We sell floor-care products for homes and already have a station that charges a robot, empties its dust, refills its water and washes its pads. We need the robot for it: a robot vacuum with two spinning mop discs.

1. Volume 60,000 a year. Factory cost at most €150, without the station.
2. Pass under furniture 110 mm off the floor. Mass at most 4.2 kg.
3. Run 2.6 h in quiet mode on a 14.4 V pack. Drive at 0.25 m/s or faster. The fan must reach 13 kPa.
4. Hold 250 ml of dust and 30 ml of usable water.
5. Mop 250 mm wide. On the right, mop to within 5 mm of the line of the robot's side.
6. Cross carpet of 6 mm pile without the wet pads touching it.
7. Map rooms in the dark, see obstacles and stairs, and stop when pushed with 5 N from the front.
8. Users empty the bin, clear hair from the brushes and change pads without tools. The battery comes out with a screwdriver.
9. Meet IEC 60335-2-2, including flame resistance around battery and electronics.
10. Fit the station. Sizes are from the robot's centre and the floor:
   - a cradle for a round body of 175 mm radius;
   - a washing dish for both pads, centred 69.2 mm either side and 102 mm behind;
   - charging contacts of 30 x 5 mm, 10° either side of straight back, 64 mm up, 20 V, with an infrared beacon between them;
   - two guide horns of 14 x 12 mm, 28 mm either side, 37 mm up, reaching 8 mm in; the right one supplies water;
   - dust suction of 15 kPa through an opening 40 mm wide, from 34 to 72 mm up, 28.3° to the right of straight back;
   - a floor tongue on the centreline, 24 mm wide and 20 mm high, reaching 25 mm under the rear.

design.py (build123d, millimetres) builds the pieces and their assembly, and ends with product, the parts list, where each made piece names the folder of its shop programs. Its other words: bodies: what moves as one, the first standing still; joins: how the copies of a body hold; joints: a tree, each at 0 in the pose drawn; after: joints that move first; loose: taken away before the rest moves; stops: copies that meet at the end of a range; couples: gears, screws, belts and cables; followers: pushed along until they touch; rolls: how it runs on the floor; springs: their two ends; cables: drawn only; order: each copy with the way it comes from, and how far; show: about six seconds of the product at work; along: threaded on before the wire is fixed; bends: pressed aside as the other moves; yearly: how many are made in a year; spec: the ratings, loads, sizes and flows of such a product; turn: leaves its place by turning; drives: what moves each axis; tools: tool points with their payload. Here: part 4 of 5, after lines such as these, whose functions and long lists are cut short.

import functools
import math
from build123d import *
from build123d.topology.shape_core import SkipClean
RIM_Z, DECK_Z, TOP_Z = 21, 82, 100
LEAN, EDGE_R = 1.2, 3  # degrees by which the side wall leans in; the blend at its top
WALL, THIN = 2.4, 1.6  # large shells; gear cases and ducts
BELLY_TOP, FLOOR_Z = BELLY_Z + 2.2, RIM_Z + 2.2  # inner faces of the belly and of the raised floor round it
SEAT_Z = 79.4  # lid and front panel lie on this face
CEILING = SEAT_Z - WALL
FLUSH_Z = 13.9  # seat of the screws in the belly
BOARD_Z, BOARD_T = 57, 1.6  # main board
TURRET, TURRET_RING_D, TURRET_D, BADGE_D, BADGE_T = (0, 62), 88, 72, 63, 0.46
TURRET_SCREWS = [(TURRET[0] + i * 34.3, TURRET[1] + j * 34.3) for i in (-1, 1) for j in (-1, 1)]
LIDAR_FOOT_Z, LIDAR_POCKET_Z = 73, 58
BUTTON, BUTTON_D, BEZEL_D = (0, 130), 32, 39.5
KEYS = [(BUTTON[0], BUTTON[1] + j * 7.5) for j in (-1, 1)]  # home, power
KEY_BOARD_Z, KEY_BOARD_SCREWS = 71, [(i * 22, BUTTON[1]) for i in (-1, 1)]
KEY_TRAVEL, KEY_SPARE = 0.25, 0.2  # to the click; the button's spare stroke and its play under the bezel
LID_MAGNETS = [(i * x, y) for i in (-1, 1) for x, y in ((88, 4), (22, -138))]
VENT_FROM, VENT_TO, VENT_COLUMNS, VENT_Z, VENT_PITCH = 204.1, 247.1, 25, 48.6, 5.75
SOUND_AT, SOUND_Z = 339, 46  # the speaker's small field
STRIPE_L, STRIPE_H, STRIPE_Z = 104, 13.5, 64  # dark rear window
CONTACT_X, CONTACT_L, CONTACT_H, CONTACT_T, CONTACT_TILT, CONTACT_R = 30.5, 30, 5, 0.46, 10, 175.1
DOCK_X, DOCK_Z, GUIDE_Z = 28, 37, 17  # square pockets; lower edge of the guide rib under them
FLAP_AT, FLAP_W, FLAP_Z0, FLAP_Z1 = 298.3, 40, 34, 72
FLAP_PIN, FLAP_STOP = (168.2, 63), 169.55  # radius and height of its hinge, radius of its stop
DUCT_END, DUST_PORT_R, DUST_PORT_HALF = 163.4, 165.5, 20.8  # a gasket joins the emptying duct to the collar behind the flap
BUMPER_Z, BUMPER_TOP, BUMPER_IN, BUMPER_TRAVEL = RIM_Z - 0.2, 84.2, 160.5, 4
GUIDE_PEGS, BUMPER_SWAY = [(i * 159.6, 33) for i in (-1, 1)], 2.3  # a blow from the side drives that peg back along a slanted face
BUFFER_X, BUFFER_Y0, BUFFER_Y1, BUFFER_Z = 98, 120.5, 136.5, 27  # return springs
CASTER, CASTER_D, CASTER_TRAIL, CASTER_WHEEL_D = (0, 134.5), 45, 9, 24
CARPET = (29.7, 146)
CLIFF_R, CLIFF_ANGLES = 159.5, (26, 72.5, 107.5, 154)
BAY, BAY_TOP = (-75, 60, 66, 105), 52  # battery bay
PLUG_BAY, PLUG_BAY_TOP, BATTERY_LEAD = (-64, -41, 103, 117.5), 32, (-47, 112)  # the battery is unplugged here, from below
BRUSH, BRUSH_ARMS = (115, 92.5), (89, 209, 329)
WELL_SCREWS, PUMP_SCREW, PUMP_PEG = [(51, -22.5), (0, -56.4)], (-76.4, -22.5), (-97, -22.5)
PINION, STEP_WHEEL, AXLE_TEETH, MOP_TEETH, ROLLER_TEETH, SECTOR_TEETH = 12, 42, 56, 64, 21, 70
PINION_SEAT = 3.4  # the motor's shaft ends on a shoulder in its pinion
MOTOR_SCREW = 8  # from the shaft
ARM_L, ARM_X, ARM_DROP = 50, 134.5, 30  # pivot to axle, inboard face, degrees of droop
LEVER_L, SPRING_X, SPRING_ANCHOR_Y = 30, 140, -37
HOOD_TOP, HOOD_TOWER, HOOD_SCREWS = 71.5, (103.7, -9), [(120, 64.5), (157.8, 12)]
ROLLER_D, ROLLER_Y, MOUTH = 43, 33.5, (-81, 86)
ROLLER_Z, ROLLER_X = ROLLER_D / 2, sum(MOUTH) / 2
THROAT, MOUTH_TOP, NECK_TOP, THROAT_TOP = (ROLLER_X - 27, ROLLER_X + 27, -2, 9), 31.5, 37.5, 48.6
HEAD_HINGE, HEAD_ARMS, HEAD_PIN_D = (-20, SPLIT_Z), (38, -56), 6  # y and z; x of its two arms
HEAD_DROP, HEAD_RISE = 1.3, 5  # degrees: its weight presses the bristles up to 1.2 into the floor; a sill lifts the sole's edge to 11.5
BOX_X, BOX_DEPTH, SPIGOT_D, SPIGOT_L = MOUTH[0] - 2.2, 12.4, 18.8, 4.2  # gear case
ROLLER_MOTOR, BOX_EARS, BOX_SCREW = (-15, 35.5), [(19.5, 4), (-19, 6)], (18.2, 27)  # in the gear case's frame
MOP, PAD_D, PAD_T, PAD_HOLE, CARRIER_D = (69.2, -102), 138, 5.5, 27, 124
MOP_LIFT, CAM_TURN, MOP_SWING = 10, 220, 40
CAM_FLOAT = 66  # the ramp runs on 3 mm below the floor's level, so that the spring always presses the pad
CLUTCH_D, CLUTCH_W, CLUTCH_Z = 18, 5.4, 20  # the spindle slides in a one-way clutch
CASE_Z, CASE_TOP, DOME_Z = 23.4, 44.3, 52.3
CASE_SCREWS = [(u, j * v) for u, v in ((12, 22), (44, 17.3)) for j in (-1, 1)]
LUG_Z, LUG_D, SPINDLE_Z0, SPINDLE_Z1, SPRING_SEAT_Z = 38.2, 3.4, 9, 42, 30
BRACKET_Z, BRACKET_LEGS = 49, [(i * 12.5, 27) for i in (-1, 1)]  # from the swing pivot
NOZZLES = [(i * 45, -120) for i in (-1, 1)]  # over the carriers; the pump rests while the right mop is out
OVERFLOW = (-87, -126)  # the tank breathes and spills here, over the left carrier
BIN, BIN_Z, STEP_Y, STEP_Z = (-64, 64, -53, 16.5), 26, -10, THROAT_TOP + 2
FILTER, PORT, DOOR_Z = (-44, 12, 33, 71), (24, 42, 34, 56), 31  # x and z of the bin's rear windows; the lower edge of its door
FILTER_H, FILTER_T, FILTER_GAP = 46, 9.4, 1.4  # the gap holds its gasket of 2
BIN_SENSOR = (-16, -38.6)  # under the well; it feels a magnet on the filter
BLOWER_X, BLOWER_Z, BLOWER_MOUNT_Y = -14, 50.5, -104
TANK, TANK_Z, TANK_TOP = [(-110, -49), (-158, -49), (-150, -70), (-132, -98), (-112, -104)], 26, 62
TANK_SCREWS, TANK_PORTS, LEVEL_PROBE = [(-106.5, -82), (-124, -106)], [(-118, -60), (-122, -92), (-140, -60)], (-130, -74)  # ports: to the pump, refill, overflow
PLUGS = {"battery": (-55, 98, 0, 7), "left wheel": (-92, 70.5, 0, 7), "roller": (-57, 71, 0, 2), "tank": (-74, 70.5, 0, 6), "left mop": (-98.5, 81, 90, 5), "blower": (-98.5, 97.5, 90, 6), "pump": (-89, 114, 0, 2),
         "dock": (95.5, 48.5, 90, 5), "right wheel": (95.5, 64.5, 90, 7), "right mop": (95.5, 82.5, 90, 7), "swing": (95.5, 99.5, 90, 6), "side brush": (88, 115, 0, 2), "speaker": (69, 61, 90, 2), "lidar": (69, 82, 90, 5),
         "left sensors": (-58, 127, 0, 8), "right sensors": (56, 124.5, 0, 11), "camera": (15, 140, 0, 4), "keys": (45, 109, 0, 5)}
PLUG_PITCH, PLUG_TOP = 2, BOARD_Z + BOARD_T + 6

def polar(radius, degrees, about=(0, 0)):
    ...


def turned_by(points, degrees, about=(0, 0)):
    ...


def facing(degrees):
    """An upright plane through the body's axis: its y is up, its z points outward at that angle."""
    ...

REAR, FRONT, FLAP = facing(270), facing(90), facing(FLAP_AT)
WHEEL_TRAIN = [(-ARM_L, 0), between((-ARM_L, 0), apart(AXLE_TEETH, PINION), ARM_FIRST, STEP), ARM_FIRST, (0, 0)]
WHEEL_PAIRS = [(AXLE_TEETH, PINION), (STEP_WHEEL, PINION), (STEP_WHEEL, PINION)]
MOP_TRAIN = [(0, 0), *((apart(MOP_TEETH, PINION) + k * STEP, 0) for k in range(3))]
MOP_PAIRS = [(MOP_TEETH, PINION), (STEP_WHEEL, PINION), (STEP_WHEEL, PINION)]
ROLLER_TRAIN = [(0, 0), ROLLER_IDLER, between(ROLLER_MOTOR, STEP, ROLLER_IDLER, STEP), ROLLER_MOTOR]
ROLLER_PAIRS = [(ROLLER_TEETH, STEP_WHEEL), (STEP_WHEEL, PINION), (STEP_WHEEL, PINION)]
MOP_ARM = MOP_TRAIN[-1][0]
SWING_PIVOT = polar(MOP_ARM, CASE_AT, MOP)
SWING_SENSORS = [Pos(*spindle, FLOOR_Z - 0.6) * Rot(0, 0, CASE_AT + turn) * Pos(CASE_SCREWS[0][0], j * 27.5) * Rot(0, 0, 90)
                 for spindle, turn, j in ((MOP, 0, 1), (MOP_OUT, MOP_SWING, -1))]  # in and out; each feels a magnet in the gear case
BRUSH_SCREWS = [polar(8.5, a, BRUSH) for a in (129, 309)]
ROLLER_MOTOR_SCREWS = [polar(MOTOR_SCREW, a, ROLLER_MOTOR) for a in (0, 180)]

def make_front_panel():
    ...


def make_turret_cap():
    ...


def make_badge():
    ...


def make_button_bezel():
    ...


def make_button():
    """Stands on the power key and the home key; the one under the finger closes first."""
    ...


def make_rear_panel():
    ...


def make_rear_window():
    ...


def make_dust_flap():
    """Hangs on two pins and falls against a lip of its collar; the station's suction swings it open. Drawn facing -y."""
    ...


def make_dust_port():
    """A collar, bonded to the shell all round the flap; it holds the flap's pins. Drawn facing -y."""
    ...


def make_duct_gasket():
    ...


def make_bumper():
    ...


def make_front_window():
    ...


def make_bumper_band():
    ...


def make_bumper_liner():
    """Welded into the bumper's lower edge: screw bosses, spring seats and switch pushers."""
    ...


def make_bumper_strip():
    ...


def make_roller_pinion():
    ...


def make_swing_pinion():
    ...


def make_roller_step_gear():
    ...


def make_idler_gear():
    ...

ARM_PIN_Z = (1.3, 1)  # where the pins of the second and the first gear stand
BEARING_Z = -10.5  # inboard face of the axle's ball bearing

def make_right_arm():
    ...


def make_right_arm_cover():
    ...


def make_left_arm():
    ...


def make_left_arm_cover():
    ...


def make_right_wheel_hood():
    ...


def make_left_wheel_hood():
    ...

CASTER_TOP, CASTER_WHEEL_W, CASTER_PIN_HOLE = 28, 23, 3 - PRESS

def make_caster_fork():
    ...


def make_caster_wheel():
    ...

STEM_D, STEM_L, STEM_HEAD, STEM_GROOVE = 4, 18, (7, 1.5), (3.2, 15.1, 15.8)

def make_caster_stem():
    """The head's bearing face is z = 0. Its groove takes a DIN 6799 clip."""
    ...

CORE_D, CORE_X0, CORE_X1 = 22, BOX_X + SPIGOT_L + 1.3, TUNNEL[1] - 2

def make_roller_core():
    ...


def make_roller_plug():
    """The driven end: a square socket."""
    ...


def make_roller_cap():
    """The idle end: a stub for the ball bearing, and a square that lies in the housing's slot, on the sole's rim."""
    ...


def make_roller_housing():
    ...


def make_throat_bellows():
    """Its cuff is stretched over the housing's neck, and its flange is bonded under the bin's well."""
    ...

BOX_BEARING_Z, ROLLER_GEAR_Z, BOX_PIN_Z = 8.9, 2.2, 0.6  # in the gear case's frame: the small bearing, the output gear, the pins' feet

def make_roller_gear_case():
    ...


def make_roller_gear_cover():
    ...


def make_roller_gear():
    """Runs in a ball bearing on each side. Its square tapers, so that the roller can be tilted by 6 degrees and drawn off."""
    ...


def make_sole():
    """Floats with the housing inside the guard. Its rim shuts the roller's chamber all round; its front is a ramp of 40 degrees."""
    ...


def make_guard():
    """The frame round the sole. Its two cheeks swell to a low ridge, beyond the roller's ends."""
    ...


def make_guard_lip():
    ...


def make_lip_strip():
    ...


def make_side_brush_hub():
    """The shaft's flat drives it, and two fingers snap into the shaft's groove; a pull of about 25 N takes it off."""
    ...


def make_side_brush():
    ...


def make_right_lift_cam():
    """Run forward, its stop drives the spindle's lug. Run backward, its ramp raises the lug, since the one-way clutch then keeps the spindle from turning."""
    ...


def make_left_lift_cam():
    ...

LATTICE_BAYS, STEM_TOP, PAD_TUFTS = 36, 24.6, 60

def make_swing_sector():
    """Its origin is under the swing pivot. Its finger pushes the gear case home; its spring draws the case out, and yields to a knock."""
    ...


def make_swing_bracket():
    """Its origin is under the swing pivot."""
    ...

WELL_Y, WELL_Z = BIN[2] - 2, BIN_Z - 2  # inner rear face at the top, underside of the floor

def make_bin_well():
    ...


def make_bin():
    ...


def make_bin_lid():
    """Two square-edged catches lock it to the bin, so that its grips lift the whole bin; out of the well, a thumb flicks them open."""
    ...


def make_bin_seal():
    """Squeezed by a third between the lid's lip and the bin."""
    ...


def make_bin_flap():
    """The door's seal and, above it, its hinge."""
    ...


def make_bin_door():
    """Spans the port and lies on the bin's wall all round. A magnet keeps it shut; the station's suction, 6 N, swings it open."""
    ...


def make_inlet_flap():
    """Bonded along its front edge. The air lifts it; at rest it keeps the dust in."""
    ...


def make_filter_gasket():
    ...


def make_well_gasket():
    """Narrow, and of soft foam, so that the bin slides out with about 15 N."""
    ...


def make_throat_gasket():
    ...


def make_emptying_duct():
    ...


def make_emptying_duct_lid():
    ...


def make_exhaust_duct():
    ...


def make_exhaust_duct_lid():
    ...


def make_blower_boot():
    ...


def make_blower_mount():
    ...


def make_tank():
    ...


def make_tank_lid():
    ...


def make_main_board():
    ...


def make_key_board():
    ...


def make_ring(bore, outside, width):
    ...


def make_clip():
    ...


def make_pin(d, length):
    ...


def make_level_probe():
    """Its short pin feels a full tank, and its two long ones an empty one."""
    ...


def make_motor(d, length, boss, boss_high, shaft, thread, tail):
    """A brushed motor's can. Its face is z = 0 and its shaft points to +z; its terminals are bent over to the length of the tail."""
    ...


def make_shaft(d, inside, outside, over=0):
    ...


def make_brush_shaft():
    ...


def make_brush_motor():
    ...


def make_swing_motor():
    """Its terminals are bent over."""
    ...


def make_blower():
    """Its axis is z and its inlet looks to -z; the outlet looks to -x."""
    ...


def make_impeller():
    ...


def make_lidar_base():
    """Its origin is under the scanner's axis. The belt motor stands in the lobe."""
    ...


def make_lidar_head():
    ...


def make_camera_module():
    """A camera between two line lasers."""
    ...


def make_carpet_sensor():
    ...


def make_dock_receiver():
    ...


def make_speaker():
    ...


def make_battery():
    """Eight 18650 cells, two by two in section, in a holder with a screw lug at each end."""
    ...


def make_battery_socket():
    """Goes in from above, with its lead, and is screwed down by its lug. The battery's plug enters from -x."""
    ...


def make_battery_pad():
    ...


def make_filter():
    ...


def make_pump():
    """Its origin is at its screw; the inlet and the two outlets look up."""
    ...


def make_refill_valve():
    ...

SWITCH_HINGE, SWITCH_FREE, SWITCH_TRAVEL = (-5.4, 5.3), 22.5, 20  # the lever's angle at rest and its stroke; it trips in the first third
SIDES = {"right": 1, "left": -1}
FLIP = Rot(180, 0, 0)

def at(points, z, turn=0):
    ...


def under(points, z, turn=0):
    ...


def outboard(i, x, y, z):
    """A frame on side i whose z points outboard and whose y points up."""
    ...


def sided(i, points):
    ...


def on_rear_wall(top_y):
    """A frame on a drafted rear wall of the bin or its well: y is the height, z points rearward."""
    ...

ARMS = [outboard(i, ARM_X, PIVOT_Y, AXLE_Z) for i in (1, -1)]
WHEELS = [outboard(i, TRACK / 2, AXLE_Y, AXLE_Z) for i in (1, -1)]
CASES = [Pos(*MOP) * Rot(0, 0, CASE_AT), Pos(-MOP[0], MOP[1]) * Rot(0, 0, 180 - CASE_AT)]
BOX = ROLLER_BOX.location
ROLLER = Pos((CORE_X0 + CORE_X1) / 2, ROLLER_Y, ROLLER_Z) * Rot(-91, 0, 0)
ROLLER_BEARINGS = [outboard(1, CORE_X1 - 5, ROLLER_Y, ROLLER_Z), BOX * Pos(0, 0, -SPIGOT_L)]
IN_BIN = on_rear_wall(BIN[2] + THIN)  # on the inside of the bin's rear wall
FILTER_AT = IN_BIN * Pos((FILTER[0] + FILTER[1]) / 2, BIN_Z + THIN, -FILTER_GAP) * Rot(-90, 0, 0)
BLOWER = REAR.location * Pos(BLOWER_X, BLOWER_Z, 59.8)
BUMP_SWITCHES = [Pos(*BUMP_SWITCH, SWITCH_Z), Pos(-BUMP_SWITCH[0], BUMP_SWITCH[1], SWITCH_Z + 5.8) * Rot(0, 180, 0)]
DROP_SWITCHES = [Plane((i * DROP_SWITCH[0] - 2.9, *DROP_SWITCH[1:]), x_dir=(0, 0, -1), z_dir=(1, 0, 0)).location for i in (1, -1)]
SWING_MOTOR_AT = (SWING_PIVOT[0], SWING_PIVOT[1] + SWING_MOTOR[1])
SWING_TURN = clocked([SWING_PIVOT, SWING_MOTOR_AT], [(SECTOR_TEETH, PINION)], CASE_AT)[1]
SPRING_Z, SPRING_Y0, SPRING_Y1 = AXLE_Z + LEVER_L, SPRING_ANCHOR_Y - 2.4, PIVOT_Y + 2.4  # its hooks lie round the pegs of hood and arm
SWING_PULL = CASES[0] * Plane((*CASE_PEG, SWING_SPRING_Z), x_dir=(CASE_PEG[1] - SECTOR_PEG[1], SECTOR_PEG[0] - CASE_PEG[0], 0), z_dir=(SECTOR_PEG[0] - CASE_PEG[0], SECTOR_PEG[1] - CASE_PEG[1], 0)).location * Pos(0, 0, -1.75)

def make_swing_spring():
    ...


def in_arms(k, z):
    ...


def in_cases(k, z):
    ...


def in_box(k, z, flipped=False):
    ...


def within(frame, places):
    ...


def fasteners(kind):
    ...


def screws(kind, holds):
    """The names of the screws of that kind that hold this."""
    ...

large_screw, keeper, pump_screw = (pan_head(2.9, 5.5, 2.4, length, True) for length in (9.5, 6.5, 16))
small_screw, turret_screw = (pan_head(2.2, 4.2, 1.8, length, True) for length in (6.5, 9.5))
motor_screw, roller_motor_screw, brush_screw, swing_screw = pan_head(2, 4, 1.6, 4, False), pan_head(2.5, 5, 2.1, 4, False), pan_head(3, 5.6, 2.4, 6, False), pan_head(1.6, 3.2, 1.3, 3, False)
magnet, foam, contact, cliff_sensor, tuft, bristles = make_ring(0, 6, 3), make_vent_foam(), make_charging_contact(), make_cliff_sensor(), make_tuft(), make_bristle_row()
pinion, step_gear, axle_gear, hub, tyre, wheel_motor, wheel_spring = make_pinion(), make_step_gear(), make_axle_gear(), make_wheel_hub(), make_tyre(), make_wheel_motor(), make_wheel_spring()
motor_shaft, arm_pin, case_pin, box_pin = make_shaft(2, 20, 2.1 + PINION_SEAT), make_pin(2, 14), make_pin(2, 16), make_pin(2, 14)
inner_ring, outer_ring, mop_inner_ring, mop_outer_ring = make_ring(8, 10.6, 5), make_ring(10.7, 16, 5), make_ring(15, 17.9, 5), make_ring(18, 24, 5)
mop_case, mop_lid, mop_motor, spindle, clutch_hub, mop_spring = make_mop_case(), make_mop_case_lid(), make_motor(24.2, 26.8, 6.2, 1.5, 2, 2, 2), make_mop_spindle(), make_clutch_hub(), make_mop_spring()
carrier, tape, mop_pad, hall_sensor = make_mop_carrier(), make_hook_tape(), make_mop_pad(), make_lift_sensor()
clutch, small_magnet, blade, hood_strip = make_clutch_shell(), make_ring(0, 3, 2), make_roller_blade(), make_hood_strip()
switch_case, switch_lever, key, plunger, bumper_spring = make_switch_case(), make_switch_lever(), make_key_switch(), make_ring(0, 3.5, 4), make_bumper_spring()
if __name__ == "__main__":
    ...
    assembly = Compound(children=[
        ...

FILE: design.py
        make_front_panel(),  # Front panel-1
        Pos(*TURRET) * make_turret_cap(),  # Turret cap-1
        Pos(*TURRET, TOP_Z - 0.5) * make_badge(),  # Badge-1
        Pos(*BUTTON) * make_button_bezel(),  # Button bezel-1
        Pos(*BUTTON) * make_button(),  # Button-1
        *[place * magnet for place in at(LID_MAGNETS, 74.2) + at(LID_MAGNETS, 77.4)],  # Lid magnet
        make_rear_panel(),  # Rear panel-1
        make_rear_window(),  # Rear window-1
        *[facing(270 + i * CONTACT_TILT).location * Pos(0, STRIPE_Z, CONTACT_R) * Rot(0, 0, 90 + 90 * i) * contact for i in (1, -1)],  # Charging contact
        REAR.location * Pos(0, STRIPE_Z, 166.3) * make_dock_receiver(),  # Dock receiver-1
        REAR.location * Pos(DOCK_X, DOCK_Z, 159.5) * FLIP * make_refill_valve(),  # Refill valve-1
        Rot(0, 0, FLAP_AT - 270) * make_dust_flap(),  # Dust flap-1
        Rot(0, 0, FLAP_AT - 270) * make_dust_port(),  # Dust port-1
        FLAP.location * Pos(0, 0, DUCT_END) * make_duct_gasket(),  # Duct gasket-1
        *[facing(a).location * Pos(0, VENT_Z + 1, 168.6) * Rot(-LEAN, 0, 0) * foam for a in (212.2, 239)],  # Vent foam
        make_bumper(),  # Bumper-1
        make_bumper_liner(),  # Bumper liner-1
        make_bumper_band(),  # Bumper band-1
        make_bumper_strip(),  # Bumper strip-1
        make_front_window(),  # Front window-1
        *[Pos(i * BUFFER_X, BUFFER_Y0, BUFFER_Z) * Rot(-90, 0, 0) * bumper_spring for i in (1, -1)],  # Bumper spring
        *[place * switch_case for place in BUMP_SWITCHES + DROP_SWITCHES],  # Switch case
        *[place * Pos(*SWITCH_HINGE) * Rot(0, 0, SWITCH_FREE) * switch_lever for place in BUMP_SWITCHES + DROP_SWITCHES],  # Switch lever
        ARMS[0] * make_right_arm(),  # Right arm-1
        ARMS[1] * make_left_arm(),  # Left arm-1
        ARMS[0] * make_right_arm_cover(),  # Right arm cover-1
        ARMS[1] * make_left_arm_cover(),  # Left arm cover-1
        make_right_wheel_hood(),  # Right wheel hood-1
        make_left_wheel_hood(),  # Left wheel hood-1
        *[Pos(i * SPRING_X, 0, HOOD_TOP + 1.8) * hood_strip for i in (1, -1)],  # Hood strip
        *[arm * Rot(0, 0, 90) * wheel_motor for arm in ARMS],  # Wheel motor
        *[arm * motor_shaft for arm in ARMS],  # Wheel motor shaft
        *[place * pinion for place in in_arms(3, 2.1) + in_cases(3, CASE_TOP + THIN - 2.1)],  # Pinion
        *[place * step_gear for place in in_arms(2, 2.6) + in_arms(1, 6.4) + in_cases(2, 43.5) + in_cases(1, 39.7)],  # Step gear
        *[place * axle_gear for place in in_arms(0, 0)],  # Axle gear
        *[place * arm_pin for i, arm in zip((1, -1), ARMS) for place in within(arm, [Pos(*p, z) for p, z in zip(sided(i, WHEEL_TRAIN[1:3]), ARM_PIN_Z)])],  # Arm gear pin
        *[place * inner_ring for place in in_arms(0, BEARING_Z) + ROLLER_BEARINGS],  # Bearing inner ring
        *[place * outer_ring for place in in_arms(0, BEARING_Z) + ROLLER_BEARINGS],  # Bearing outer ring
        *[wheel * hub for wheel in WHEELS],  # Wheel hub
        *[wheel * tyre for wheel in WHEELS],  # Tyre
        *[Pos(i * SPRING_X, SPRING_Y0, SPRING_Z) * Rot(-90, 0, 90) * wheel_spring for i in (1, -1)],  # Wheel spring
        Pos(*CASTER) * make_caster_fork(),  # Caster fork-1
        Pos(*CASTER, CASTER_TOP - 3) * make_caster_stem(),  # Caster stem-1
        Pos(*CASTER, CASTER_TOP - 3 + STEM_GROOVE[1] + 0.05) * make_clip(),  # Caster clip-1
        outboard(1, 0, CASTER[1] - CASTER_TRAIL, CASTER_WHEEL_D / 2) * make_caster_wheel(),  # Caster wheel-1
        outboard(1, -15, CASTER[1] - CASTER_TRAIL, CASTER_WHEEL_D / 2) * make_pin(3, 30),  # Caster pin-1
        make_roller_housing(),  # Roller housing-1
        make_throat_bellows(),  # Throat bellows-1
        ROLLER * make_roller_core(),  # Roller core-1
        *[ROLLER * Rot(turn, 0, 0) * bristles for turn in (0, 180)],  # Bristle row
        *[ROLLER * Rot(turn, 0, 0) * blade for turn in (0, 180)],  # Roller blade
        outboard(1, CORE_X0, ROLLER_Y, ROLLER_Z) * make_roller_plug(),  # Roller plug-1
        outboard(-1, -CORE_X1 - 1.5, ROLLER_Y, ROLLER_Z) * make_roller_cap(),  # Roller cap-1
        BOX * make_roller_gear_case(),  # Roller gear case-1
        BOX * make_roller_gear_cover(),  # Roller gear cover-1
        BOX * Pos(0, 0, BOX_BEARING_Z) * make_ring(4, 5.6, 4),  # Small bearing inner ring-1
        BOX * Pos(0, 0, BOX_BEARING_Z) * make_ring(5.7, 9, 4),  # Small bearing outer ring-1
        in_box(0, 0) * make_roller_gear(),  # Roller gear-1
        in_box(1, ROLLER_GEAR_Z) * make_idler_gear(),  # Idler gear-1
        in_box(2, BOX_DEPTH - 0.4, True) * make_roller_step_gear(),  # Roller step gear-1
        in_box(3, 7.9) * make_roller_pinion(),  # Roller pinion-1
        *[place * box_pin for place in within(BOX, at(ROLLER_TRAIN[1:3], BOX_PIN_Z))],  # Roller gear pin
        BOX * Pos(*ROLLER_MOTOR) * make_motor(27.7, 37.8, 10, 2, 2.3, 2.5, 3),  # Roller motor-1
        BOX * Pos(*ROLLER_MOTOR) * make_shaft(2.3, 30, 7.9 + PINION_SEAT),  # Roller motor shaft-1
        *[place * roller_motor_screw for place in within(BOX, at(ROLLER_MOTOR_SCREWS, THIN))],  # Roller motor screw
        make_guard(),  # Guard-1
        make_sole(),  # Sole-1
        make_guard_lip(),  # Guard lip-1
        make_lip_strip(),  # Lip strip-1
        under([BRUSH], FLOOR_Z, 129)[0] * make_brush_motor(),  # Side brush motor-1
        under([BRUSH], FLOOR_Z, BRUSH_ARMS[0] + 180)[0] * make_brush_shaft(),  # Side brush shaft-1
        Pos(*BRUSH) * Rot(0, 0, BRUSH_ARMS[0]) * make_side_brush_hub(),  # Side brush hub-1
        *[place * brush_screw for place in under(BRUSH_SCREWS, RIM_Z)],  # Side brush screw
        Pos(*BRUSH) * Rot(0, 0, BRUSH_ARMS[0]) * make_side_brush(),  # Side brush-1
        *[Pos(*BRUSH) * Rot(0, 0, turn) * tuft for turn in BRUSH_ARMS],  # Tuft
        *[case * mop_case for case in CASES],  # Mop case
        *[case * mop_lid for case in CASES],  # Mop case lid
        *[case * under([MOP_TRAIN[3]], CASE_TOP + THIN, 90)[0] * mop_motor for case in CASES],  # Mop motor
        *[place * motor_shaft for place in in_cases(3, CASE_TOP + THIN)],  # Mop motor shaft
        *[place * case_pin for case in CASES for place in within(case, at(MOP_TRAIN[1:3], 29))],  # Mop gear pin
        CASES[0] * make_right_lift_cam(),  # Right lift cam-1
        CASES[1] * make_left_lift_cam(),  # Left lift cam-1
        *[case * Pos(0, 0, 27) * mop_inner_ring for case in CASES],  # Mop bearing inner ring
        *[case * Pos(0, 0, 27) * mop_outer_ring for case in CASES],  # Mop bearing outer ring
        *[case * Pos(0, 0, CLUTCH_Z) * clutch for case in CASES],  # Clutch outer ring
        *[case * Pos(0, 0, CLUTCH_Z) * clutch_hub for case in CASES],  # Clutch inner ring
        *[case * spindle for case in CASES],  # Mop spindle
        *[case * Pos(0, 0, 27) * magnet for case in CASES],  # Mop magnet
        *[case * Pos(0, 0, SPRING_SEAT_Z) * mop_spring for case in CASES],  # Mop spring
        *[case * Pos(13, 0, CASE_TOP + THIN) * hall_sensor for case in CASES],  # Lift sensor
        *[case * carrier for case in CASES],  # Mop carrier
        *[case * Pos(0, 0, STEM_TOP) * keeper for case in CASES],  # Keeper screw
        *[case * Pos(0, 0, PAD_T) * tape for case in CASES],  # Hook tape
        *[case * mop_pad for case in CASES],  # Mop pad
        CASES[0] * Pos(MOP_ARM, 0) * make_swing_sector(),  # Swing sector-1
        SWING_PULL * make_swing_spring(),  # Swing spring-1
        *[place * small_magnet for place in within(CASES[0], at(CASE_SCREWS[:2], CASE_Z + 0.2))],  # Swing magnet
        *[place * hall_sensor for place in SWING_SENSORS],  # Swing sensor
        Pos(*SWING_PIVOT) * make_swing_bracket(),  # Swing bracket-1
        under([SWING_MOTOR_AT], BRACKET_Z + THIN)[0] * make_swing_motor(),  # Swing motor-1
        under([SWING_MOTOR_AT], BRACKET_Z + THIN, SWING_TURN)[0] * make_shaft(3, 6.9, 10, 2.5),  # Swing motor shaft-1
        under([SWING_MOTOR_AT], 47.4, SWING_TURN)[0] * make_swing_pinion(),  # Swing pinion-1
        *[place * swing_screw for place in under(turned_by([(-4.5, 0), (4.5, 0)], 0, SWING_MOTOR_AT), BRACKET_Z)],  # Swing motor screw
        make_bin_well(),  # Bin well-1
        make_bin(),  # Bin-1
        make_bin_lid(),  # Bin lid-1
        Pos(0, 0, CEILING - 3) * make_bin_seal(),  # Bin seal-1
        FILTER_AT * make_filter(),  # Filter-1
        IN_BIN * Pos(0, 0, -FILTER_GAP) * make_filter_gasket(),  # Filter gasket-1
        IN_BIN * Pos(BIN_SENSOR[0], BIN_Z + THIN + 2.6, -FILTER_GAP - FILTER_T - 2) * small_magnet,  # Filter magnet-1
        Pos(*BIN_SENSOR, WELL_Z - 1.5) * hall_sensor,  # Bin sensor-1
        on_rear_wall(BIN[2]) * make_bin_flap(),  # Bin flap-1
        on_rear_wall(BIN[2]) * Pos(0, 0, 0.5) * make_bin_door(),  # Bin door-1
        IN_BIN * Pos((PORT[0] + PORT[1]) / 2, BIN_Z + THIN + 3.05, -3) * magnet,  # Door magnet-1
        Pos(0, 0, STEP_Z + THIN) * make_inlet_flap(),  # Inlet flap-1
        on_rear_wall(WELL_Y) * Pos(0, 0, -3) * make_well_gasket(),  # Well gasket-1
        Pos(0, 0, THROAT_TOP) * make_throat_gasket(),  # Throat gasket-1
        BLOWER * make_blower(),  # Blower-1
        BLOWER * make_impeller(),  # Blower impeller-1
        BLOWER * Pos(0, 0, -3.5) * make_blower_boot(),  # Blower boot-1
        REAR.location * Pos(BLOWER_X, BLOWER_Z, -BLOWER_MOUNT_Y) * make_blower_mount(),  # Blower mount-1
        Rot(0, 0, FLAP_AT) * make_emptying_duct(),  # Emptying duct-1
        Rot(0, 0, FLAP_AT) * make_emptying_duct_lid(),  # Emptying duct lid-1
        make_exhaust_duct(),  # Exhaust duct-1
        make_exhaust_duct_lid(),  # Exhaust duct lid-1
        make_tank(),  # Tank-1
        make_tank_lid(),  # Tank lid-1
        Pos(*LEVEL_PROBE, TANK_TOP) * make_level_probe(),  # Level probe-1
        Pos(*PUMP_SCREW, 24) * make_pump(),  # Pump-1
        under([PUMP_SCREW], FLUSH_Z)[0] * pump_screw,  # Pump screw-1
        make_battery(),  # Battery-1
        Pos(*BATTERY_LEAD, PLUG_BAY_TOP) * make_battery_socket(),  # Battery socket-1
        Pos(0, (BAY[2] + BAY[3]) / 2, BAY_TOP - 3) * make_battery_pad(),  # Battery pad-1
        Pos(0, 0, BOARD_Z) * make_main_board(),  # Main board-1
        Pos(0, 0, KEY_BOARD_Z) * make_key_board(),  # Key board-1
        *[place * key for place in at(KEYS, KEY_BOARD_Z + BOARD_T)],  # Key switch
        *[place * plunger for place in at(KEYS, KEY_BOARD_Z + BOARD_T + 1)],  # Key plunger
        Pos(*TURRET) * make_lidar_base(),  # Lidar base-1
        Pos(*TURRET) * make_lidar_head(),  # Lidar head-1
        *[place * turret_screw for place in at(TURRET_SCREWS, LIDAR_FOOT_Z + 4)],  # Turret screw
        make_camera_module(),  # Camera module-1
        *[Rot(0, 0, a) * cliff_sensor for a in CLIFF_ANGLES],  # Cliff sensor
        Pos(*CARPET) * make_carpet_sensor(),  # Carpet sensor-1
        facing(SOUND_AT).location * Pos(0, SOUND_Z, 160.7) * make_speaker(),  # Speaker-1
        *[place * large_screw for place in fasteners("Large screw")],  # Large screw
        *[place * small_screw for place in fasteners("Small screw")],  # Small screw
        *[place * motor_screw for place in fasteners("Motor screw")],  # Motor screw
    ])


# ---------------------------------------------------------------- the product

WHITE, BLACK = "#f2f2f2 plastic", "#1c1c1e plastic"
X, Y, Z, WEST, BACK, DOWN = [1, 0, 0], [0, 1, 0], [0, 0, 1], [-1, 0, 0], [0, -1, 0], [0, 0, -1]


def made(material, finish, *names, **more):
    return {name: {"folder": name.lower().replace(" ", "_"), "material": material, "finish": finish, **more} for name in names}


def unit(bought, material, finish, grams, **more):
    return {"bought": bought, "material": material, "finish": finish, "grams": grams, **more}


def motor(name, moving, bought, grams, shaft_grams, thread, pitch, aside, depth):
    holes_in_face = [{"male": False, "d": thread, "pitch": pitch, "from": [i * aside, 0, 0], "to": [i * aside, 0, -depth]} for i in (-1, 1)]
    return {name: unit(bought, "steel", "zinc steel", grams, threads=holes_in_face), moving: unit(bought, "steel", "steel", shaft_grams)}


def n(name, *numbers):
    return [f"{name}-{k}" for k in numbers]


def point(place, x=0, y=0, z=0):
    return [round(v, 3) for v in (place * Pos(x, y, z)).position]


def hinge(name, on, place, axis, **more):
    """A joint, named as the body that it moves."""
    return {"name": name, "type": "hinge", "on": on, "moves": name, "at": list(place), "axis": axis, **more}


def mesh(follows, drive, pair, copies):
    return {"follows": follows, "drive": drive, "ratio": -pair[0] / pair[1], "between": copies}


def put(copies, way=Z, travel=90):
    return {"put": [copies] if isinstance(copies, str) else copies, "from": list(way), "travel": travel}


def group(name, first, *steps):
    return {"group": name, "steps": [{"put": [first] if isinstance(first, str) else first}, *steps]}


def wheel_module(side, k):
    """Bodies, joints, meshes, joins and steps of one drive wheel."""
    i, arm, big = SIDES[side], f"{side} arm", side.capitalize()
    out, back, frame = [i, 0, 0], [-i, 0, 0], ARMS[k - 1]
    case, cover, hood, first, second = f"{big} arm-1", f"{big} arm cover-1", f"{big} wheel hood-1", f"Step gear-{k}", f"Step gear-{k + 2}"
    can, shaft, pinion, axle, hub, tyre, inner, outer, spring = (f"{name}-{k}" for name in ("Wheel motor", "Wheel motor shaft", "Pinion", "Axle gear", "Wheel hub", "Tyre", "Bearing inner ring", "Bearing outer ring", "Wheel spring"))
    gear_pins, lever = n("Arm gear pin", 2 * k - 1, 2 * k), f"Switch lever-{k + 2}"
    turning = [f"{side} wheel", f"{side} wheel gear 2", f"{side} wheel gear 1", f"{side} wheel rotor"]
    gears = [axle, second, first, pinion]
    return {
        "bodies": {arm: [case, cover, can, outer, *gear_pins, *screws("Small screw", arm), *screws("Motor screw", arm)], turning[0]: [axle, hub, tyre, inner, *screws("Large screw", turning[0])],
                   turning[1]: [second], turning[2]: [first], turning[3]: [shaft, pinion], f"{side} drop switch": [lever]},
        "joints": [hinge(arm, "frame", point(frame), X, range=[0, ARM_DROP], lifted=True), *(hinge(name, arm, point(frame, *p), X) for name, p in zip(turning, sided(i, WHEEL_TRAIN))),
                   hinge(f"{side} drop switch", "frame", point(DROP_SWITCHES[k - 1], *SWITCH_HINGE, 2.9), X, range=[-SWITCH_TRAVEL, 0])],
        "couples": [mesh(turning[s + 1], turning[s], WHEEL_PAIRS[s], [gears[s + 1], gears[s]]) for s in range(3)],
        "stops": [{"joint": arm, "at": end, "between": [case, hood]} for end in (0, ARM_DROP)],
        "followers": [{"joint": f"{side} drop switch", "between": [lever, cover], "toward": 1}],
        "springs": [{"copy": spring, "from": ["frame", [i * SPRING_X, SPRING_Y0, SPRING_Z]], "to": [arm, [i * SPRING_X, SPRING_Y1, SPRING_Z]]}],
        "joins": [[pinion, shaft, "press"], [outer, case, "press"], [inner, axle, "press"], [tyre, hub, "press"], [f"Switch case-{k + 2}", hood, "glue"], [f"Hood strip-{k}", hood, "glue"]],
        # 4,600 rpm and 5 mN m through 57:1, 80% efficient; the current limit holds a stall to 0.5 N m
        "drives": [{"joint": turning[0], "by": [can, shaft], "rated": 0.22, "peak": 0.5, "speed": 480}],
        "order": [group(f"{side} tyre", hub, put(tyre, back, 30)),
                  group(arm, case, put([can, shaft], back, 50), put(screws("Motor screw", arm), out, 20), put(pinion, out, 20), put(gear_pins, out, 20), put([inner, outer], out, 35), put(first, out, 20), put(second, out, 20),
                        put(axle, out, 40), put(cover, out, 20), put(screws("Small screw", arm), out, 15), put(f"@{side} tyre", back, 50), put(screws("Large screw", turning[0]), back, 20)),
                  put(f"@{arm}"), group(f"{side} hood", hood, put([f"Switch case-{k + 2}", lever], DOWN, 45)), put(f"@{side} hood")]}


def mop_module(side, k):
    """The same for one mop. The right gear case swings; the left one is screwed down."""
    i, frame, use = SIDES[side], CASES[k - 1], f"{side} case"
    on, lift = "mop arm" if i > 0 else "frame", f"{side} mop lift"
    cam, first, second, pinion = f"{side.capitalize()} lift cam-1", f"Step gear-{k + 4}", f"Step gear-{k + 6}", f"Pinion-{k + 2}"
    case, lid, can, shaft, inner, outer, clutch, hub, spindle, magnet, spring, sensor, carrier, tape, cloth = (f"{name}-{k}" for name in (
        "Mop case", "Mop case lid", "Mop motor", "Mop motor shaft", "Mop bearing inner ring", "Mop bearing outer ring", "Clutch outer ring", "Clutch inner ring", "Mop spindle", "Mop magnet", "Mop spring", "Lift sensor", "Mop carrier", "Hook tape", "Mop pad"))
    gear_pins, keeper = n("Mop gear pin", 2 * k - 1, 2 * k), n("Keeper screw", k)
    turning = [f"{side} mop", f"{side} mop gear 2", f"{side} mop gear 1", f"{side} mop rotor"]
    gears, ends = [cam, second, first, pinion], (-i * CAM_FLOAT, i * CAM_TURN)
    return {
        "bodies": {**({on: [case, lid, can, outer, clutch, sensor, *n("Swing magnet", 1, 2), *gear_pins, *screws("Small screw", use), *screws("Motor screw", use), *screws("Small screw", "case peg")]} if i > 0 else {}),
                   turning[0]: [cam, inner], turning[1]: [second], turning[2]: [first], turning[3]: [shaft, pinion], lift: [spindle, magnet, carrier, tape, cloth, *keeper], f"{side} clutch": [hub]},
        "joints": [*(hinge(name, on, point(frame, *p, 35), Z) for name, p in zip(turning, MOP_TRAIN)),
                   {"name": lift, "type": "screw", "on": turning[0], "moves": lift, "at": point(frame, z=LUG_Z), "axis": Z, "pitch": i * MOP_LIFT * 360 / CAM_TURN, "range": sorted(ends), "lifted": True},
                   hinge(f"{side} clutch", on, point(frame, z=CLUTCH_Z + CLUTCH_W / 2), Z)],
        "followers": [{"joint": f"{side} clutch", "between": [hub, spindle], "pushed": True}],
        "couples": [mesh(turning[s + 1], turning[s], MOP_PAIRS[s], [gears[s + 1], gears[s]]) for s in range(3)],
        "stops": [{"joint": lift, "at": end, "between": [spindle, cam]} for end in ends],
        "springs": [{"copy": spring, "from": [lift, point(frame, z=SPRING_SEAT_Z)], "to": [on, point(frame, z=DOME_Z)]}],
        "joins": [[pinion, shaft, "press"], [outer, case, "press"], [inner, cam, "press"], [clutch, case, "press"], [magnet, spindle, "press"], [keeper[0], magnet, "magnet"], [tape, carrier, "glue"], [cloth, tape, "glue"], [sensor, lid, "glue"]],
        # 11,000 rpm and 3 mN m through 65:1; reversed against the clutch, it works the lift with 0.024 N m
        "drives": [{"joint": turning[0], "by": [can, shaft], "rated": 0.15, "peak": 0.5, "speed": 1010}],
        "order": [group(f"{side} spindle", spindle, put(magnet, Z, 25)),
                  group(f"{side} mop motor", lid, put([can, shaft], Z, 25), put(screws("Motor screw", use), DOWN, 15), put(pinion, DOWN, 15), put(sensor, Z, 35)),
                  group(f"{side} mop drive", case, *([put(n("Swing magnet", 1, 2), DOWN, 15)] if i > 0 else []), put([clutch, hub], Z, 30), put([inner, outer], Z, 25), put(gear_pins, Z, 25), put(cam, Z, 30), put(second, Z, 30), put(first, Z, 30), put(f"@{side} spindle", Z, 45), put(spring, Z, 30),
                        put(f"@{side} mop motor", Z, 25), put(screws("Small screw", use), Z, 35)),
                  put(f"@{side} mop drive")],
        "last": [group(f"{side} disc", carrier, put(keeper, Z, 15), put(tape, DOWN, 10), put(cloth, DOWN, 15)), put(f"@{side} disc", DOWN, 40)]}


WHEEL_MODULES = [wheel_module(side, k) for k, side in enumerate(SIDES, 1)]
MOP_MODULES = [mop_module(side, k) for k, side in enumerate(SIDES, 1)]


def gathered(key, modules=WHEEL_MODULES + MOP_MODULES):
    return [item for module in modules for item in module.get(key, [])]

def plugged(name, pin, z):
    """The last two points of a cable: over that pin of a plug at height z, and on the plug."""
    x, y, way, count = PLUGS[name]
    spot = polar((pin - (count + 1) / 2) * PLUG_PITCH, way, (x, y))
    return (*spot, z), (*spot, PLUG_TOP)


def cable(d, points, on="frame", corners=0, finish="black rubber", aside=None, core=0.6):
    """Straight runs with bends of 3.6 diameters. Its start, and so many corners, move with the body named. With aside, it is one of two cores, of that share of d, and ends that far from the middle."""
    points = [Vector(p) for p in points]
    runs = [(b - a).normalized() for a, b in zip(points, points[1:])]
    shift = Vector(aside or (0, 0, 0))
    through = [("frame", points[-1] + shift, runs[-1])]
    for k, (corner, came, goes) in reversed(list(enumerate(zip(points[1:], runs, runs[1:])))):
        body, bend, axis = on if k < corners else "frame", came.get_angle(goes), Axis((0, 0, 0), goes.cross(came))
        reach, crown = 3.6 * d * math.tan(math.radians(bend / 2)), 3.6 * d * (1 / math.cos(math.radians(bend / 2)) - 1)
        for spot, turn in ((corner + goes * reach, 0), (corner + (goes - came).normalized() * crown, bend / 2), (corner - came * reach, bend)):
            through.append((body, spot + shift.rotate(axis, turn), goes.rotate(axis, turn)))
        if aside:
            shift = shift.rotate(axis, bend).normalized() * (core / 2 + 0.02) * d
    through.append((on, points[0] + shift, runs[0]))
    return {"d": round(core * d, 2) if aside else d, "finish": finish, "through": [[body, [round(v, 3) for v in p], [round(v, 4) for v in way]] for body, p, way in through[::-1]]}


def pair(d, points, plug, pin, z, **more):
    """A lead of about that diameter: its feed ends on that pin of a plug, its return on the next. Signal wires run with them."""
    return [cable(d, [*points, *plugged(plug, pin + 0.5, z)], finish=finish, aside=polar(i * PLUG_PITCH / 2, PLUGS[plug][2]), **more) for i, finish in ((-1, "red plastic"), (1, "black rubber"))]


# Rails: 14.4 V from the battery through a 10 A fuse and a P-channel main switch (8 A at most); 3.3 V 2 A and 5 V 2 A, each from a buck converter.
# The power key or the dock's voltage closes the main switch; the motion controller holds it, and lets go at a long press or a flat pack. The 5 V rail is off while the robot sleeps.
# The dock's current-limited charger feeds the battery through the rear contacts, a diode, a P-channel switch and a shunt; a resistor past the switch wakes a flat pack.
#   The controller reads the dock's voltage, the charge current and the pack's voltage and thermistor; the pack has its own protection.
# On 14.4 V, held to 12 V by PWM: wheel motors (0.6 A limit), mop motors (1.5 A) and the swing motor (0.15 A), each on a DRV8870 bridge; roller and side brush, each on a low-side MOSFET
#   with a flyback diode and a resettable fuse. A jam shows on the shunts of mops, roller and side brush, and on the wheels' encoders. The suction motor has its own driver (PWM in, tacho out).
# On 5 V: navigation computer, pump (low-side MOSFET), lidar (serial), camera module (USB), speaker (class D amplifier).
# On 3.3 V, to inputs of the motion controller: wheel encoders, drop and bump switches, lift, swing, cliff, carpet and bin sensors, level probe, dock receiver and both keys.
# A wheel's motor is cut when its encoder has stood still for 0.5 s. A key, a drop switch or a cliff sensor stops all drives. Each cable names its plug in PLUGS.
# Cables are drawn taut, without their ties and without the slack that lets the upper shell be lifted and unplugged
CABLES = [
    *(cable(1.9, [(-60.5, 104, z), (-60.5, BATTERY_LEAD[1], z), (BATTERY_LEAD[0] - 3, BATTERY_LEAD[1], z)], finish=finish) for z, finish in ((23, "red plastic"), (25.5, "black rubber"))),  # battery to its socket
    *pair(2.5, [(*BATTERY_LEAD, 39.5), (*BATTERY_LEAD, 47.2), (-66.5, 133.5, 53.5), (-73, 137, 73.5)], "battery", 3, 74.1, core=0.76),  # socket to board: three pins to each pole, thermistor
    *pair(2.2, [(-101.7, 43, 46.5), (-101.7, 43, 73.8)], "left wheel", 3, 73.5, on="left arm"),  # left wheel motor and encoder
    *pair(2.2, [(101.7, 43, 46.5), (101.7, 43, 70.9)], "right wheel", 3, 74.5, on="right arm"),  # right wheel motor and encoder
    *pair(1.2, [(-148.1, 17, 70.1), (-148.1, 17, 75.6), (-109, 50, 75)], "left wheel", 6, 68.7),  # left drop switch
    *pair(1.2, [(148.1, 17, 70.1), (148.1, 17, 75.5), (106, 58, 75.5)], "right wheel", 6, 71),  # right drop switch
    *pair(1.8, [(-43.9, 48.9, 66.9), (-43.9, 52.8, 66.9), (-44.5, 62.5, 74)], "roller", 1, 69.7, on="brush head", corners=1),  # roller motor
    *pair(1.6, [(108.8, 87.5, 74.4), (104.8, 87.5, 74.4), (97.5, 104, 75.5)], "side brush", 1, 68.4),  # side brush motor
    *pair(2.2, [(-14, -119, 56), (-14, -119, 58.3), (-17.5, -126, 72.5), (-28.5, -120, 67), (-59.5, -79.5, 48.5), (-102, 15, 70.5), (-106, 56.5, 68)], "blower", 3, 74.1, core=0.72),  # suction motor
    *pair(1.6, [(-90.8, -42.5, 74), (-90.8, -38, 74), (-104, 54.5, 75.5)], "left mop", 1, 71),  # left mop motor
    *pair(1.6, [(90.8, -42.5, 74), (90.8, -38.9, 74), (100, -16, 72), (106, 61, 73.5), (102, 66.5, 74.5)], "right mop", 1, 68.4, on="mop arm", corners=1),  # right mop motor
    *pair(1.2, [(-74.2, -88.4, 46.8), (-75.5, -84.7, 46.8), (-73, -43.5, 60), (-105.5, 28, 59), (-103.5, 71, 66)], "left mop", 4, 71.1),  # left lift sensor
    *pair(1.2, [(74.2, -88.4, 46.8), (77.5, -79.3, 46.8), (77.5, -79.3, 66.3), (70.5, -35.5, 75.5), (83.5, 70.5, 71)], "right mop", 4, 69, on="mop arm", corners=2),  # right lift sensor
    *pair(1.4, [(84.1, -25.2, 75.5), (84.1, -23.2, 75.5), (83, -18, 72), (88.5, 69, 70)], "right mop", 6, 72.2),  # swing motor
    *pair(1.2, [(47.5, -81.3, 24.1), (47.5, -81.3, 29.7), (69.5, -45.5, 44.5), (67.5, 10, 44.5), (70.5, 50, 72)], "swing", 1, 69),  # swing sensors
    *pair(1.2, [(128.7, -81.3, 24.1), (128.7, -81.3, 28.1), (92.5, -21.5, 39), (103, 79, 61)], "swing", 4, 71.4),
    *pair(1.4, [(-90, -17, 33), (-90, -14.3, 33), (-103.5, 23.5, 49), (-106.5, 90, 70)], "pump", 1, 70.1),  # pump
    *pair(1.2, [(*LEVEL_PROBE, 66.6), (*LEVEL_PROBE, 72.1), (-113.5, -50, 70), (-106, -44, 71.5), (-104, 43.5, 66), (-98, 59, 69)], "tank", 1, 69.4),  # level probe
    *pair(1.2, [(-16, -36.6, 23), (-16, -34, 23), (-25.5, -21.5, 19.5), (-74, 2, 25), (-97.5, 15, 35.5), (-104.5, 43.5, 51.5), (-98.5, 58, 66)], "tank", 4, 71),  # bin sensor
    *pair(1.6, [(46, 75.9, 74), (46, 79.6, 74), (53, 90.5, 56.5), (64, 95.5, 55.5), (63, 105, 71.5), (66.5, 89.5, 72.5)], "lidar", 3, 68),  # lidar
    *pair(1.4, [(8, 151.3, 66), (8, 147.7, 66), (8, 142.5, 70.5)], "camera", 3, 69.1),  # camera module
    *pair(1.2, [(27, 122, 74), (32.3, 122, 74)], "keys", 2, 73.5),  # key board
    *pair(1.4, [(150, -57.6, 46), (144, -55.3, 46), (108.5, -47, 60), (104, -39.5, 60.5), (96.5, -15, 61.5)], "speaker", 1, 70.5),  # speaker
    cable(1.6, [(15.9, -166.4, 64), (15.9, -151.1, 64), (53, -107, 51), (65.5, -67, 50.5), (88, 30, 70.5), *plugged("dock", 1, 71.5)], finish="red plastic"),  # charging plus
    cable(1.6, [(-15.9, -166.4, 64), (-15.9, -162.4, 64), (50, -103.5, 47.5), (65.5, -85, 49.5), (74, 27.5, 75.5), *plugged("dock", 2, 72.8)]),  # charging minus
    *pair(1.2, [(0, -166.3, 64), (0, -152.6, 64), (45, -112.5, 53), (64, -87, 52.5), (92, 33.5, 74.5)], "dock", 4, 73.9),  # dock receiver
    *pair(1.4, [(141.6, 69, 25.2), (141.6, 69, 50.3), (94.5, 71.5, 67.5)], "right sensors", 10, 70.5),  # cliff sensors
    *pair(1.4, [(47.4, 150.2, 25.2), (47.4, 150.2, 28.2), (58, 150, 37), (58, 138.5, 69.5)], "right sensors", 4, 73),
    *pair(1.4, [(-47.4, 150.2, 25.2), (-47.4, 150.2, 29.2), (-56, 151.5, 37.5), (-59.5, 136, 71.5)], "left sensors", 7, 69.5),
    *pair(1.4, [(-141.6, 69, 25.2), (-141.6, 69, 42.1), (-88.5, 120.5, 74.5)], "left sensors", 1, 69.7),
    *pair(1.4, [(29.7, 146, 26), (29.7, 146, 27), (33.5, 145.5, 55), (56.5, 132.5, 76)], "right sensors", 1, 73.5),  # carpet sensor
    *pair(1.2, [(77.5, 126, 26.9), (77.5, 117.7, 26.9), (74.5, 132.5, 63)], "right sensors", 7, 75),  # bump switches
    *pair(1.2, [(-77.5, 126, 26.9), (-77.5, 117.9, 26.9), (-78.5, 131, 59.5)], "left sensors", 4, 76),
    cable(3, [(28, -145.5, 37), (28, -134.2, 37), (-43, -131, 52.5), (-90.5, -108.5, 49.5), (-99, -98, 72), (*TANK_PORTS[1], 77), (*TANK_PORTS[1], 56)], finish="clear"),  # refill valve to tank
    cable(3, [(*TANK_PORTS[2], 59), (*TANK_PORTS[2], 70.7), (-128, -83, 73), (-108, -96, 70), (-99.5, -128.5, 47.5), (*OVERFLOW, 37.1), (*OVERFLOW, 29)], finish="clear"),  # the tank's overflow and vent
    cable(3, [(*TANK_PORTS[0], 29), (*TANK_PORTS[0], 76), (-100, -41.5, 74), (-98.4, -22.5, 55.5), (-98.4, -22.5, 43)], finish="clear"),  # tank to pump
    cable(3, [(-82.4, -22.5, 43), (-82.4, -22.5, 56.3), (-66.5, -57, 52), (-45, -86, 50), (-45, -107, 46), (*NOZZLES[0], 41), (*NOZZLES[0], 29)], finish="clear"),  # pump to the nozzles
    cable(3, [(-75.4, -22.5, 43), (-75.4, -22.5, 58.3), (-67.5, -58, 61), (-8, -60, 25), (39.5, -101, 39), (*NOZZLES[1], 42), (*NOZZLES[1], 29)], finish="clear"),
]

ROLLER_BODIES = ["roller", "roller idler", "roller step gear", "roller rotor"]
ROLLER_GEARS = ["Roller gear-1", "Idler gear-1", "Roller step gear-1", "Roller pinion-1"]
CLUTCH = "sealed one-way roller clutch 18 x 5.4, with two flats on its shell and two in its bore of 10, 0.6 N m"
KEY, KEY_NAMES = "tactile switch 6 x 6 x 5, 1.6 N", ("home key", "power key")
MICROSWITCH, LIDAR, BLOWER_UNIT = "subminiature lever switch with long overtravel, 13 x 6, 1 A", "360 degree laser scanner with belt motor, 5 V 1.5 W", "brushless suction motor with radial impeller and driver, 14.4 V 60 W, 15 kPa"

product = {
    "name": "Robot vacuum with two mop discs",
    "yearly": 60000,
    "pieces": {
        **made("PC-ABS V0", WHITE, "Chassis", "Upper shell", "Battery cover"),
        **made("ABS", WHITE, "Lid", "Front panel", "Turret cap", "Button", "Rear panel", "Dust flap", "Bumper", "Bumper strip", "Guard", "Sole", "Lip strip"),
        **made("ABS", "#ffe600 plastic", "Button bezel"),
        **made("ABS", BLACK, "Front frame", "Bumper liner", "Wheel hub", "Roller housing", "Roller core", "Roller plug", "Mop carrier", "Bin well",
               "Emptying duct", "Emptying duct lid", "Dust port", "Exhaust duct", "Exhaust duct lid"),
        **made("PC", "clear", "Bin", "Bin lid", "Tank", "Tank lid"),
        **made("PC", "#111113 plastic", "Front window", "Rear window"),  # tinted; infrared passes
        **made("PA6-GF30", BLACK, "Right arm", "Left arm", "Right arm cover", "Left arm cover", "Roller gear case", "Roller gear cover", "Mop case", "Right wheel hood", "Left wheel hood", "Swing bracket",
               "Swing sector", "Axle gear"),
        **made("PA6", BLACK, "Mop case lid", "Caster wheel"),
        **made("PA6", WHITE, "Caster fork", "Pinion", "Roller pinion", "Idler gear", "Right lift cam", "Left lift cam"),
        **made("acetal (POM)", WHITE, "Step gear", "Roller step gear", "Roller gear", "Swing pinion"),
        **made("acetal (POM)", BLACK, "Mop spindle", "Roller cap", "Side brush hub"),
        **made("TPU", "#555d61 plastic", "Side brush"),
        **made("PET", BLACK, "Hood strip"),
        **made("stainless steel 430", "stainless steel", "Bin door"),
        **made("TPE", "black rubber", "Tyre"),
        **made("rubber EPDM", "black rubber", "Bumper band", "Guard lip", "Blower boot", "Blower mount", "Bin flap", "Inlet flap", "Throat bellows", "Roller blade"),
        **made("foam", "black foam", "Vent foam", "Well gasket", "Throat gasket", "Filter gasket", "Duct gasket", "Bin seal", "Battery pad"),  # open cells at the vents, closed elsewhere
        **made("fabric", "#f5d20a fabric", "Mop pad"),
        **made("fabric", "black fabric", "Hook tape"),
        **made("aluminium 5052-H32", "aluminium", "Badge"),
        **made("brass C260", "nickel", "Charging contact"),
        **made("cold-heading steel C10C", "zinc steel", "Caster stem"),
        **made("stainless steel 304", "stainless steel", "Mop spring", "Bumper spring"),
        **made("spring steel", "zinc steel", "Wheel spring", "Swing spring"),
        **made("FR4", "green", "Main board", "Key board"),
        **motor("Wheel motor", "Wheel motor shaft", "brushed DC motor 370 with Hall encoder and knurled shaft, 12 V 4 W, 5200 rpm", 62, 0.6, 2, 0.4, MOTOR_SCREW, 3),
        **motor("Mop motor", "Mop motor shaft", "brushed DC motor 260 with tapped face and knurled shaft, 12 V 5 W, 11000 rpm", 45, 0.6, 2, 0.4, MOTOR_SCREW, 3),
        **motor("Roller motor", "Roller motor shaft", "brushed DC motor 385 with knurled shaft, 12 V 10 W, 9500 rpm", 75, 1.3, 2.5, 0.45, MOTOR_SCREW, 3),
        **motor("Side brush motor", "Side brush shaft", "spur gear motor 25 mm, 46:1, with grooved D shaft, 12 V 2 W, 200 rpm", 88, 2.2, 3, 0.5, 8.5, 4.5),
        **motor("Swing motor", "Swing motor shaft", "12 mm metal gear motor with D shaft, 12 V 1 W, 30 rpm", 8.5, 0.9, 1.6, 0.35, 4.5, 2),
        "Blower": unit(BLOWER_UNIT, "PBT-GF30", BLACK, 160), "Blower impeller": unit(BLOWER_UNIT, "PBT-GF30", BLACK, 20),
        "Lidar base": unit(LIDAR, "PC", BLACK, 105), "Lidar head": unit(LIDAR, "PC", BLACK, 45),
        "Switch case": unit(MICROSWITCH, "PBT", BLACK, 0.5), "Switch lever": unit(MICROSWITCH, "stainless steel 301", "stainless steel", 0.1),
        "Battery": unit("lithium-ion battery pack 14.4 V 5.2 Ah, 4S2P 18650, with protection board, thermistor and screw lugs", "PVC", "blue plastic", 400),
        "Battery socket": unit("latching 3-way panel socket on a lead, 10 A", "PBT", WHITE, 1.5),
        "Camera module": unit("obstacle camera module with two line lasers, USB, 5 V 1 W", "PC", BLACK, 40),
        "Cliff sensor": unit("infrared cliff sensor module, 3.3 V", "PC", "#77777c plastic", 3),
        "Carpet sensor": unit("ultrasonic carpet sensor 300 kHz, 3.3 V", "aluminium", "#cfcfd2 paint", 4),
        "Dock receiver": unit("infrared receiver 38 kHz, 3.3 V", "epoxy", BLACK, 0.5),
        **{name: unit("magnetoresistive switch, 3.3 V", "epoxy", BLACK, 0.1) for name in ("Lift sensor", "Swing sensor", "Bin sensor")},  # the first feels the spindle's magnet when it is up
        "Level probe": unit("two-level conductive water probe with stainless pins, 3.3 V", "PC", BLACK, 1),
        "Key switch": unit(KEY, "PBT", BLACK, 0.25), "Key plunger": unit(KEY, "PBT", BLACK, 0.05),
        "Speaker": unit("splash-proof mylar speaker 28 mm, 8 ohm, 0.5 W", "steel", BLACK, 5.2),
        "Pump": unit("two-channel peristaltic water pump, 5 V 1 W", "POM", WHITE, 22),
        "Refill valve": unit("duckbill check valve for 3 mm tube", "silicone", "grey rubber", 1),
        "Filter": unit("pleated fine filter with mesh, 60 x 46 x 9", "paper", "white paper", 12),
        "Bristle row": unit("nylon bristle strip with backing, 12 high", "nylon bristles", BLACK, 5, flexible=True),
        "Tuft": unit("nylon bristle tuft, 45 long", "nylon bristles", "#b4b4b4 plastic", 0.3, flexible=True),
        "Clutch outer ring": unit(CLUTCH, "steel", "steel", 4), "Clutch inner ring": unit(CLUTCH, "steel", "steel", 2.3),
        **{name: {"bought": size} for name, size in {
            "Bearing inner ring": "BEARING 688", "Bearing outer ring": "BEARING 688", "Mop bearing inner ring": "BEARING 6802", "Mop bearing outer ring": "BEARING 6802",
            "Small bearing inner ring": "BEARING 684", "Small bearing outer ring": "BEARING 684", "Caster clip": "DIN6799 3.2", "Caster pin": "ISO2338 3x30",
            "Lid magnet": "MAGNET 6x3", "Mop magnet": "MAGNET 6x3", "Door magnet": "MAGNET 6x3", "Swing magnet": "MAGNET 3x2", "Filter magnet": "MAGNET 3x2",
            "Arm gear pin": "ISO2338 2x14", "Mop gear pin": "ISO2338 2x16", "Roller gear pin": "ISO2338 2x14",
            "Large screw": "TAPPING 2.9x9.5", "Keeper screw": "TAPPING 2.9x6.5", "Pump screw": "TAPPING 2.9x16", "Small screw": "TAPPING 2.2x6.5", "Turret screw": "TAPPING 2.2x9.5",
            "Motor screw": "ISO7045 M2x4", "Roller motor screw": "ISO7045 M2.5x4", "Side brush screw": "ISO7045 M3x6", "Swing motor screw": "ISO7045 M1.6x3"}.items()},
    },
    "bodies": {
        "frame": ["Chassis-1"],
        **{name: copies for module in WHEEL_MODULES + MOP_MODULES for name, copies in module["bodies"].items()},
        "mop swing": ["Swing sector-1", *screws("Small screw", "sector peg")], "swing rotor": ["Swing motor shaft-1", "Swing pinion-1"],
        "caster": ["Caster fork-1", "Caster stem-1", "Caster clip-1", "Caster pin-1"], "caster wheel": ["Caster wheel-1"],
        "brush head": ["Roller housing-1", "Sole-1", "Guard lip-1", "Lip strip-1", "Roller gear case-1", "Roller gear cover-1", "Roller motor-1", "Roller cap-1", "Bearing inner ring-3", "Bearing outer ring-4",
                       "Small bearing outer ring-1", *n("Roller gear pin", 1, 2), *n("Roller motor screw", 1, 2), *screws("Small screw", "box"), *screws("Small screw", "lip")],
        "roller": ["Roller gear-1", "Roller core-1", "Roller plug-1", "Bearing outer ring-3", "Bearing inner ring-4", "Small bearing inner ring-1", *n("Bristle row", 1, 2), *n("Roller blade", 1, 2)],
        "roller step gear": ["Roller step gear-1"], "roller idler": ["Idler gear-1"], "roller rotor": ["Roller pinion-1", "Roller motor shaft-1"],
        "side brush": ["Side brush shaft-1", "Side brush hub-1", "Side brush-1", *n("Tuft", 1, 2, 3)],
        "lidar": ["Lidar head-1"], "impeller": ["Blower impeller-1"],
        "bumper": ["Bumper-1", "Bumper liner-1", "Bumper band-1", "Bumper strip-1", "Front window-1", *screws("Small screw", "strip")],
        "right bump switch": ["Switch lever-1"], "left bump switch": ["Switch lever-2"],
        "button": ["Button-1"], **{name: [f"Key plunger-{k}"] for k, name in enumerate(KEY_NAMES, 1)},
        "dust flap": ["Dust flap-1"], "lid": ["Lid-1", *n("Lid magnet", 5, 6, 7, 8)],
        "bin": ["Bin-1", "Bin lid-1", "Bin seal-1", "Filter-1", "Filter gasket-1", "Filter magnet-1", "Door magnet-1"], "bin door": ["Bin flap-1", "Bin door-1"], "inlet flap": ["Inlet flap-1"],
    },
    "joints": [
        hinge("mop swing", "frame", [*SWING_PIVOT, 35], Z, range=[0, MOP_SWING]), hinge("swing rotor", "frame", [*SWING_MOTOR_AT, 50], Z),
        hinge("mop arm", "mop swing", [*SWING_PIVOT, 35], Z, range=[-MOP_SWING, 0], after={"mop swing": MOP_SWING}),  # an obstacle pushes the swung mop back in
        *gathered("joints"),
        hinge("caster", "frame", [*CASTER, 35], Z), hinge("caster wheel", "caster", [0, CASTER[1] - CASTER_TRAIL, CASTER_WHEEL_D / 2], X),
        hinge("brush head", "frame", [sum(HEAD_ARMS) / 2, *HEAD_HINGE], X, range=[-HEAD_DROP, HEAD_RISE], holds_by="load", lifted=True),  # it lies on the floor by its weight
        *(hinge(name, "brush head", point(BOX, *p), X) for name, p in zip(ROLLER_BODIES, ROLLER_TRAIN)),
        hinge("side brush", "frame", [*BRUSH, FLOOR_Z], Z), hinge("lidar", "frame", [*TURRET, 75], Z), hinge("impeller", "frame", point(BLOWER, z=35), Y),
        {"name": "bumper", "type": "slide", "on": "frame", "moves": "bumper", "at": [0, GUIDE_PEGS[0][1], FLOOR_Z], "axis": Y, "range": [-BUMPER_TRAVEL, 0]},
        *(hinge(f"{side} bump switch", "frame", point(place, *SWITCH_HINGE, 2.9), [0, 0, i], range=[-SWITCH_TRAVEL, 0]) for (side, i), place in zip(SIDES.items(), BUMP_SWITCHES)),
        # The button also rocks toward the key under the finger
        *({"name": name, "type": "slide", "on": "frame", "moves": name, "at": [*place, KEY_BOARD_Z + 4], "axis": Z, "range": [-KEY_TRAVEL, 0]} for name, place in zip(("button", *KEY_NAMES), (BUTTON, *KEYS))),
        hinge("dust flap", "frame", [*polar(FLAP_PIN[0], FLAP_AT), FLAP_PIN[1]], [*polar(1, FLAP_AT - 90), 0], range=[0, 45], holds_by="load"),
        {"name": "lid", "type": "slide", "on": "frame", "moves": "lid", "at": [0, -40, SEAT_Z], "axis": Z, "range": [0, 90], "loose": True},
        {"name": "bin", "type": "slide", "on": "frame", "moves": "bin", "at": [0, -20, BIN_Z], "axis": Z, "range": [0, 60], "loose": True, "after": {"lid": 90}},
        hinge("bin door", "bin", point(on_rear_wall(BIN[2]), (PORT[0] + PORT[1]) / 2, PORT[3] + 2), WEST, range=[0, 28], flexes="Bin flap-1", holds_by="load"),
        hinge("inlet flap", "bin", [ROLLER_X, THROAT[3] + 1, STEP_Z + THIN], WEST, range=[0, 60], flexes="Inlet flap-1", holds_by="load"),
    ],
    "couples": [*gathered("couples"), mesh("swing rotor", "mop swing", (SECTOR_TEETH, PINION), ["Swing pinion-1", "Swing sector-1"]),
                *(mesh(ROLLER_BODIES[s + 1], ROLLER_BODIES[s], ROLLER_PAIRS[s], [ROLLER_GEARS[s + 1], ROLLER_GEARS[s]]) for s in range(3))],
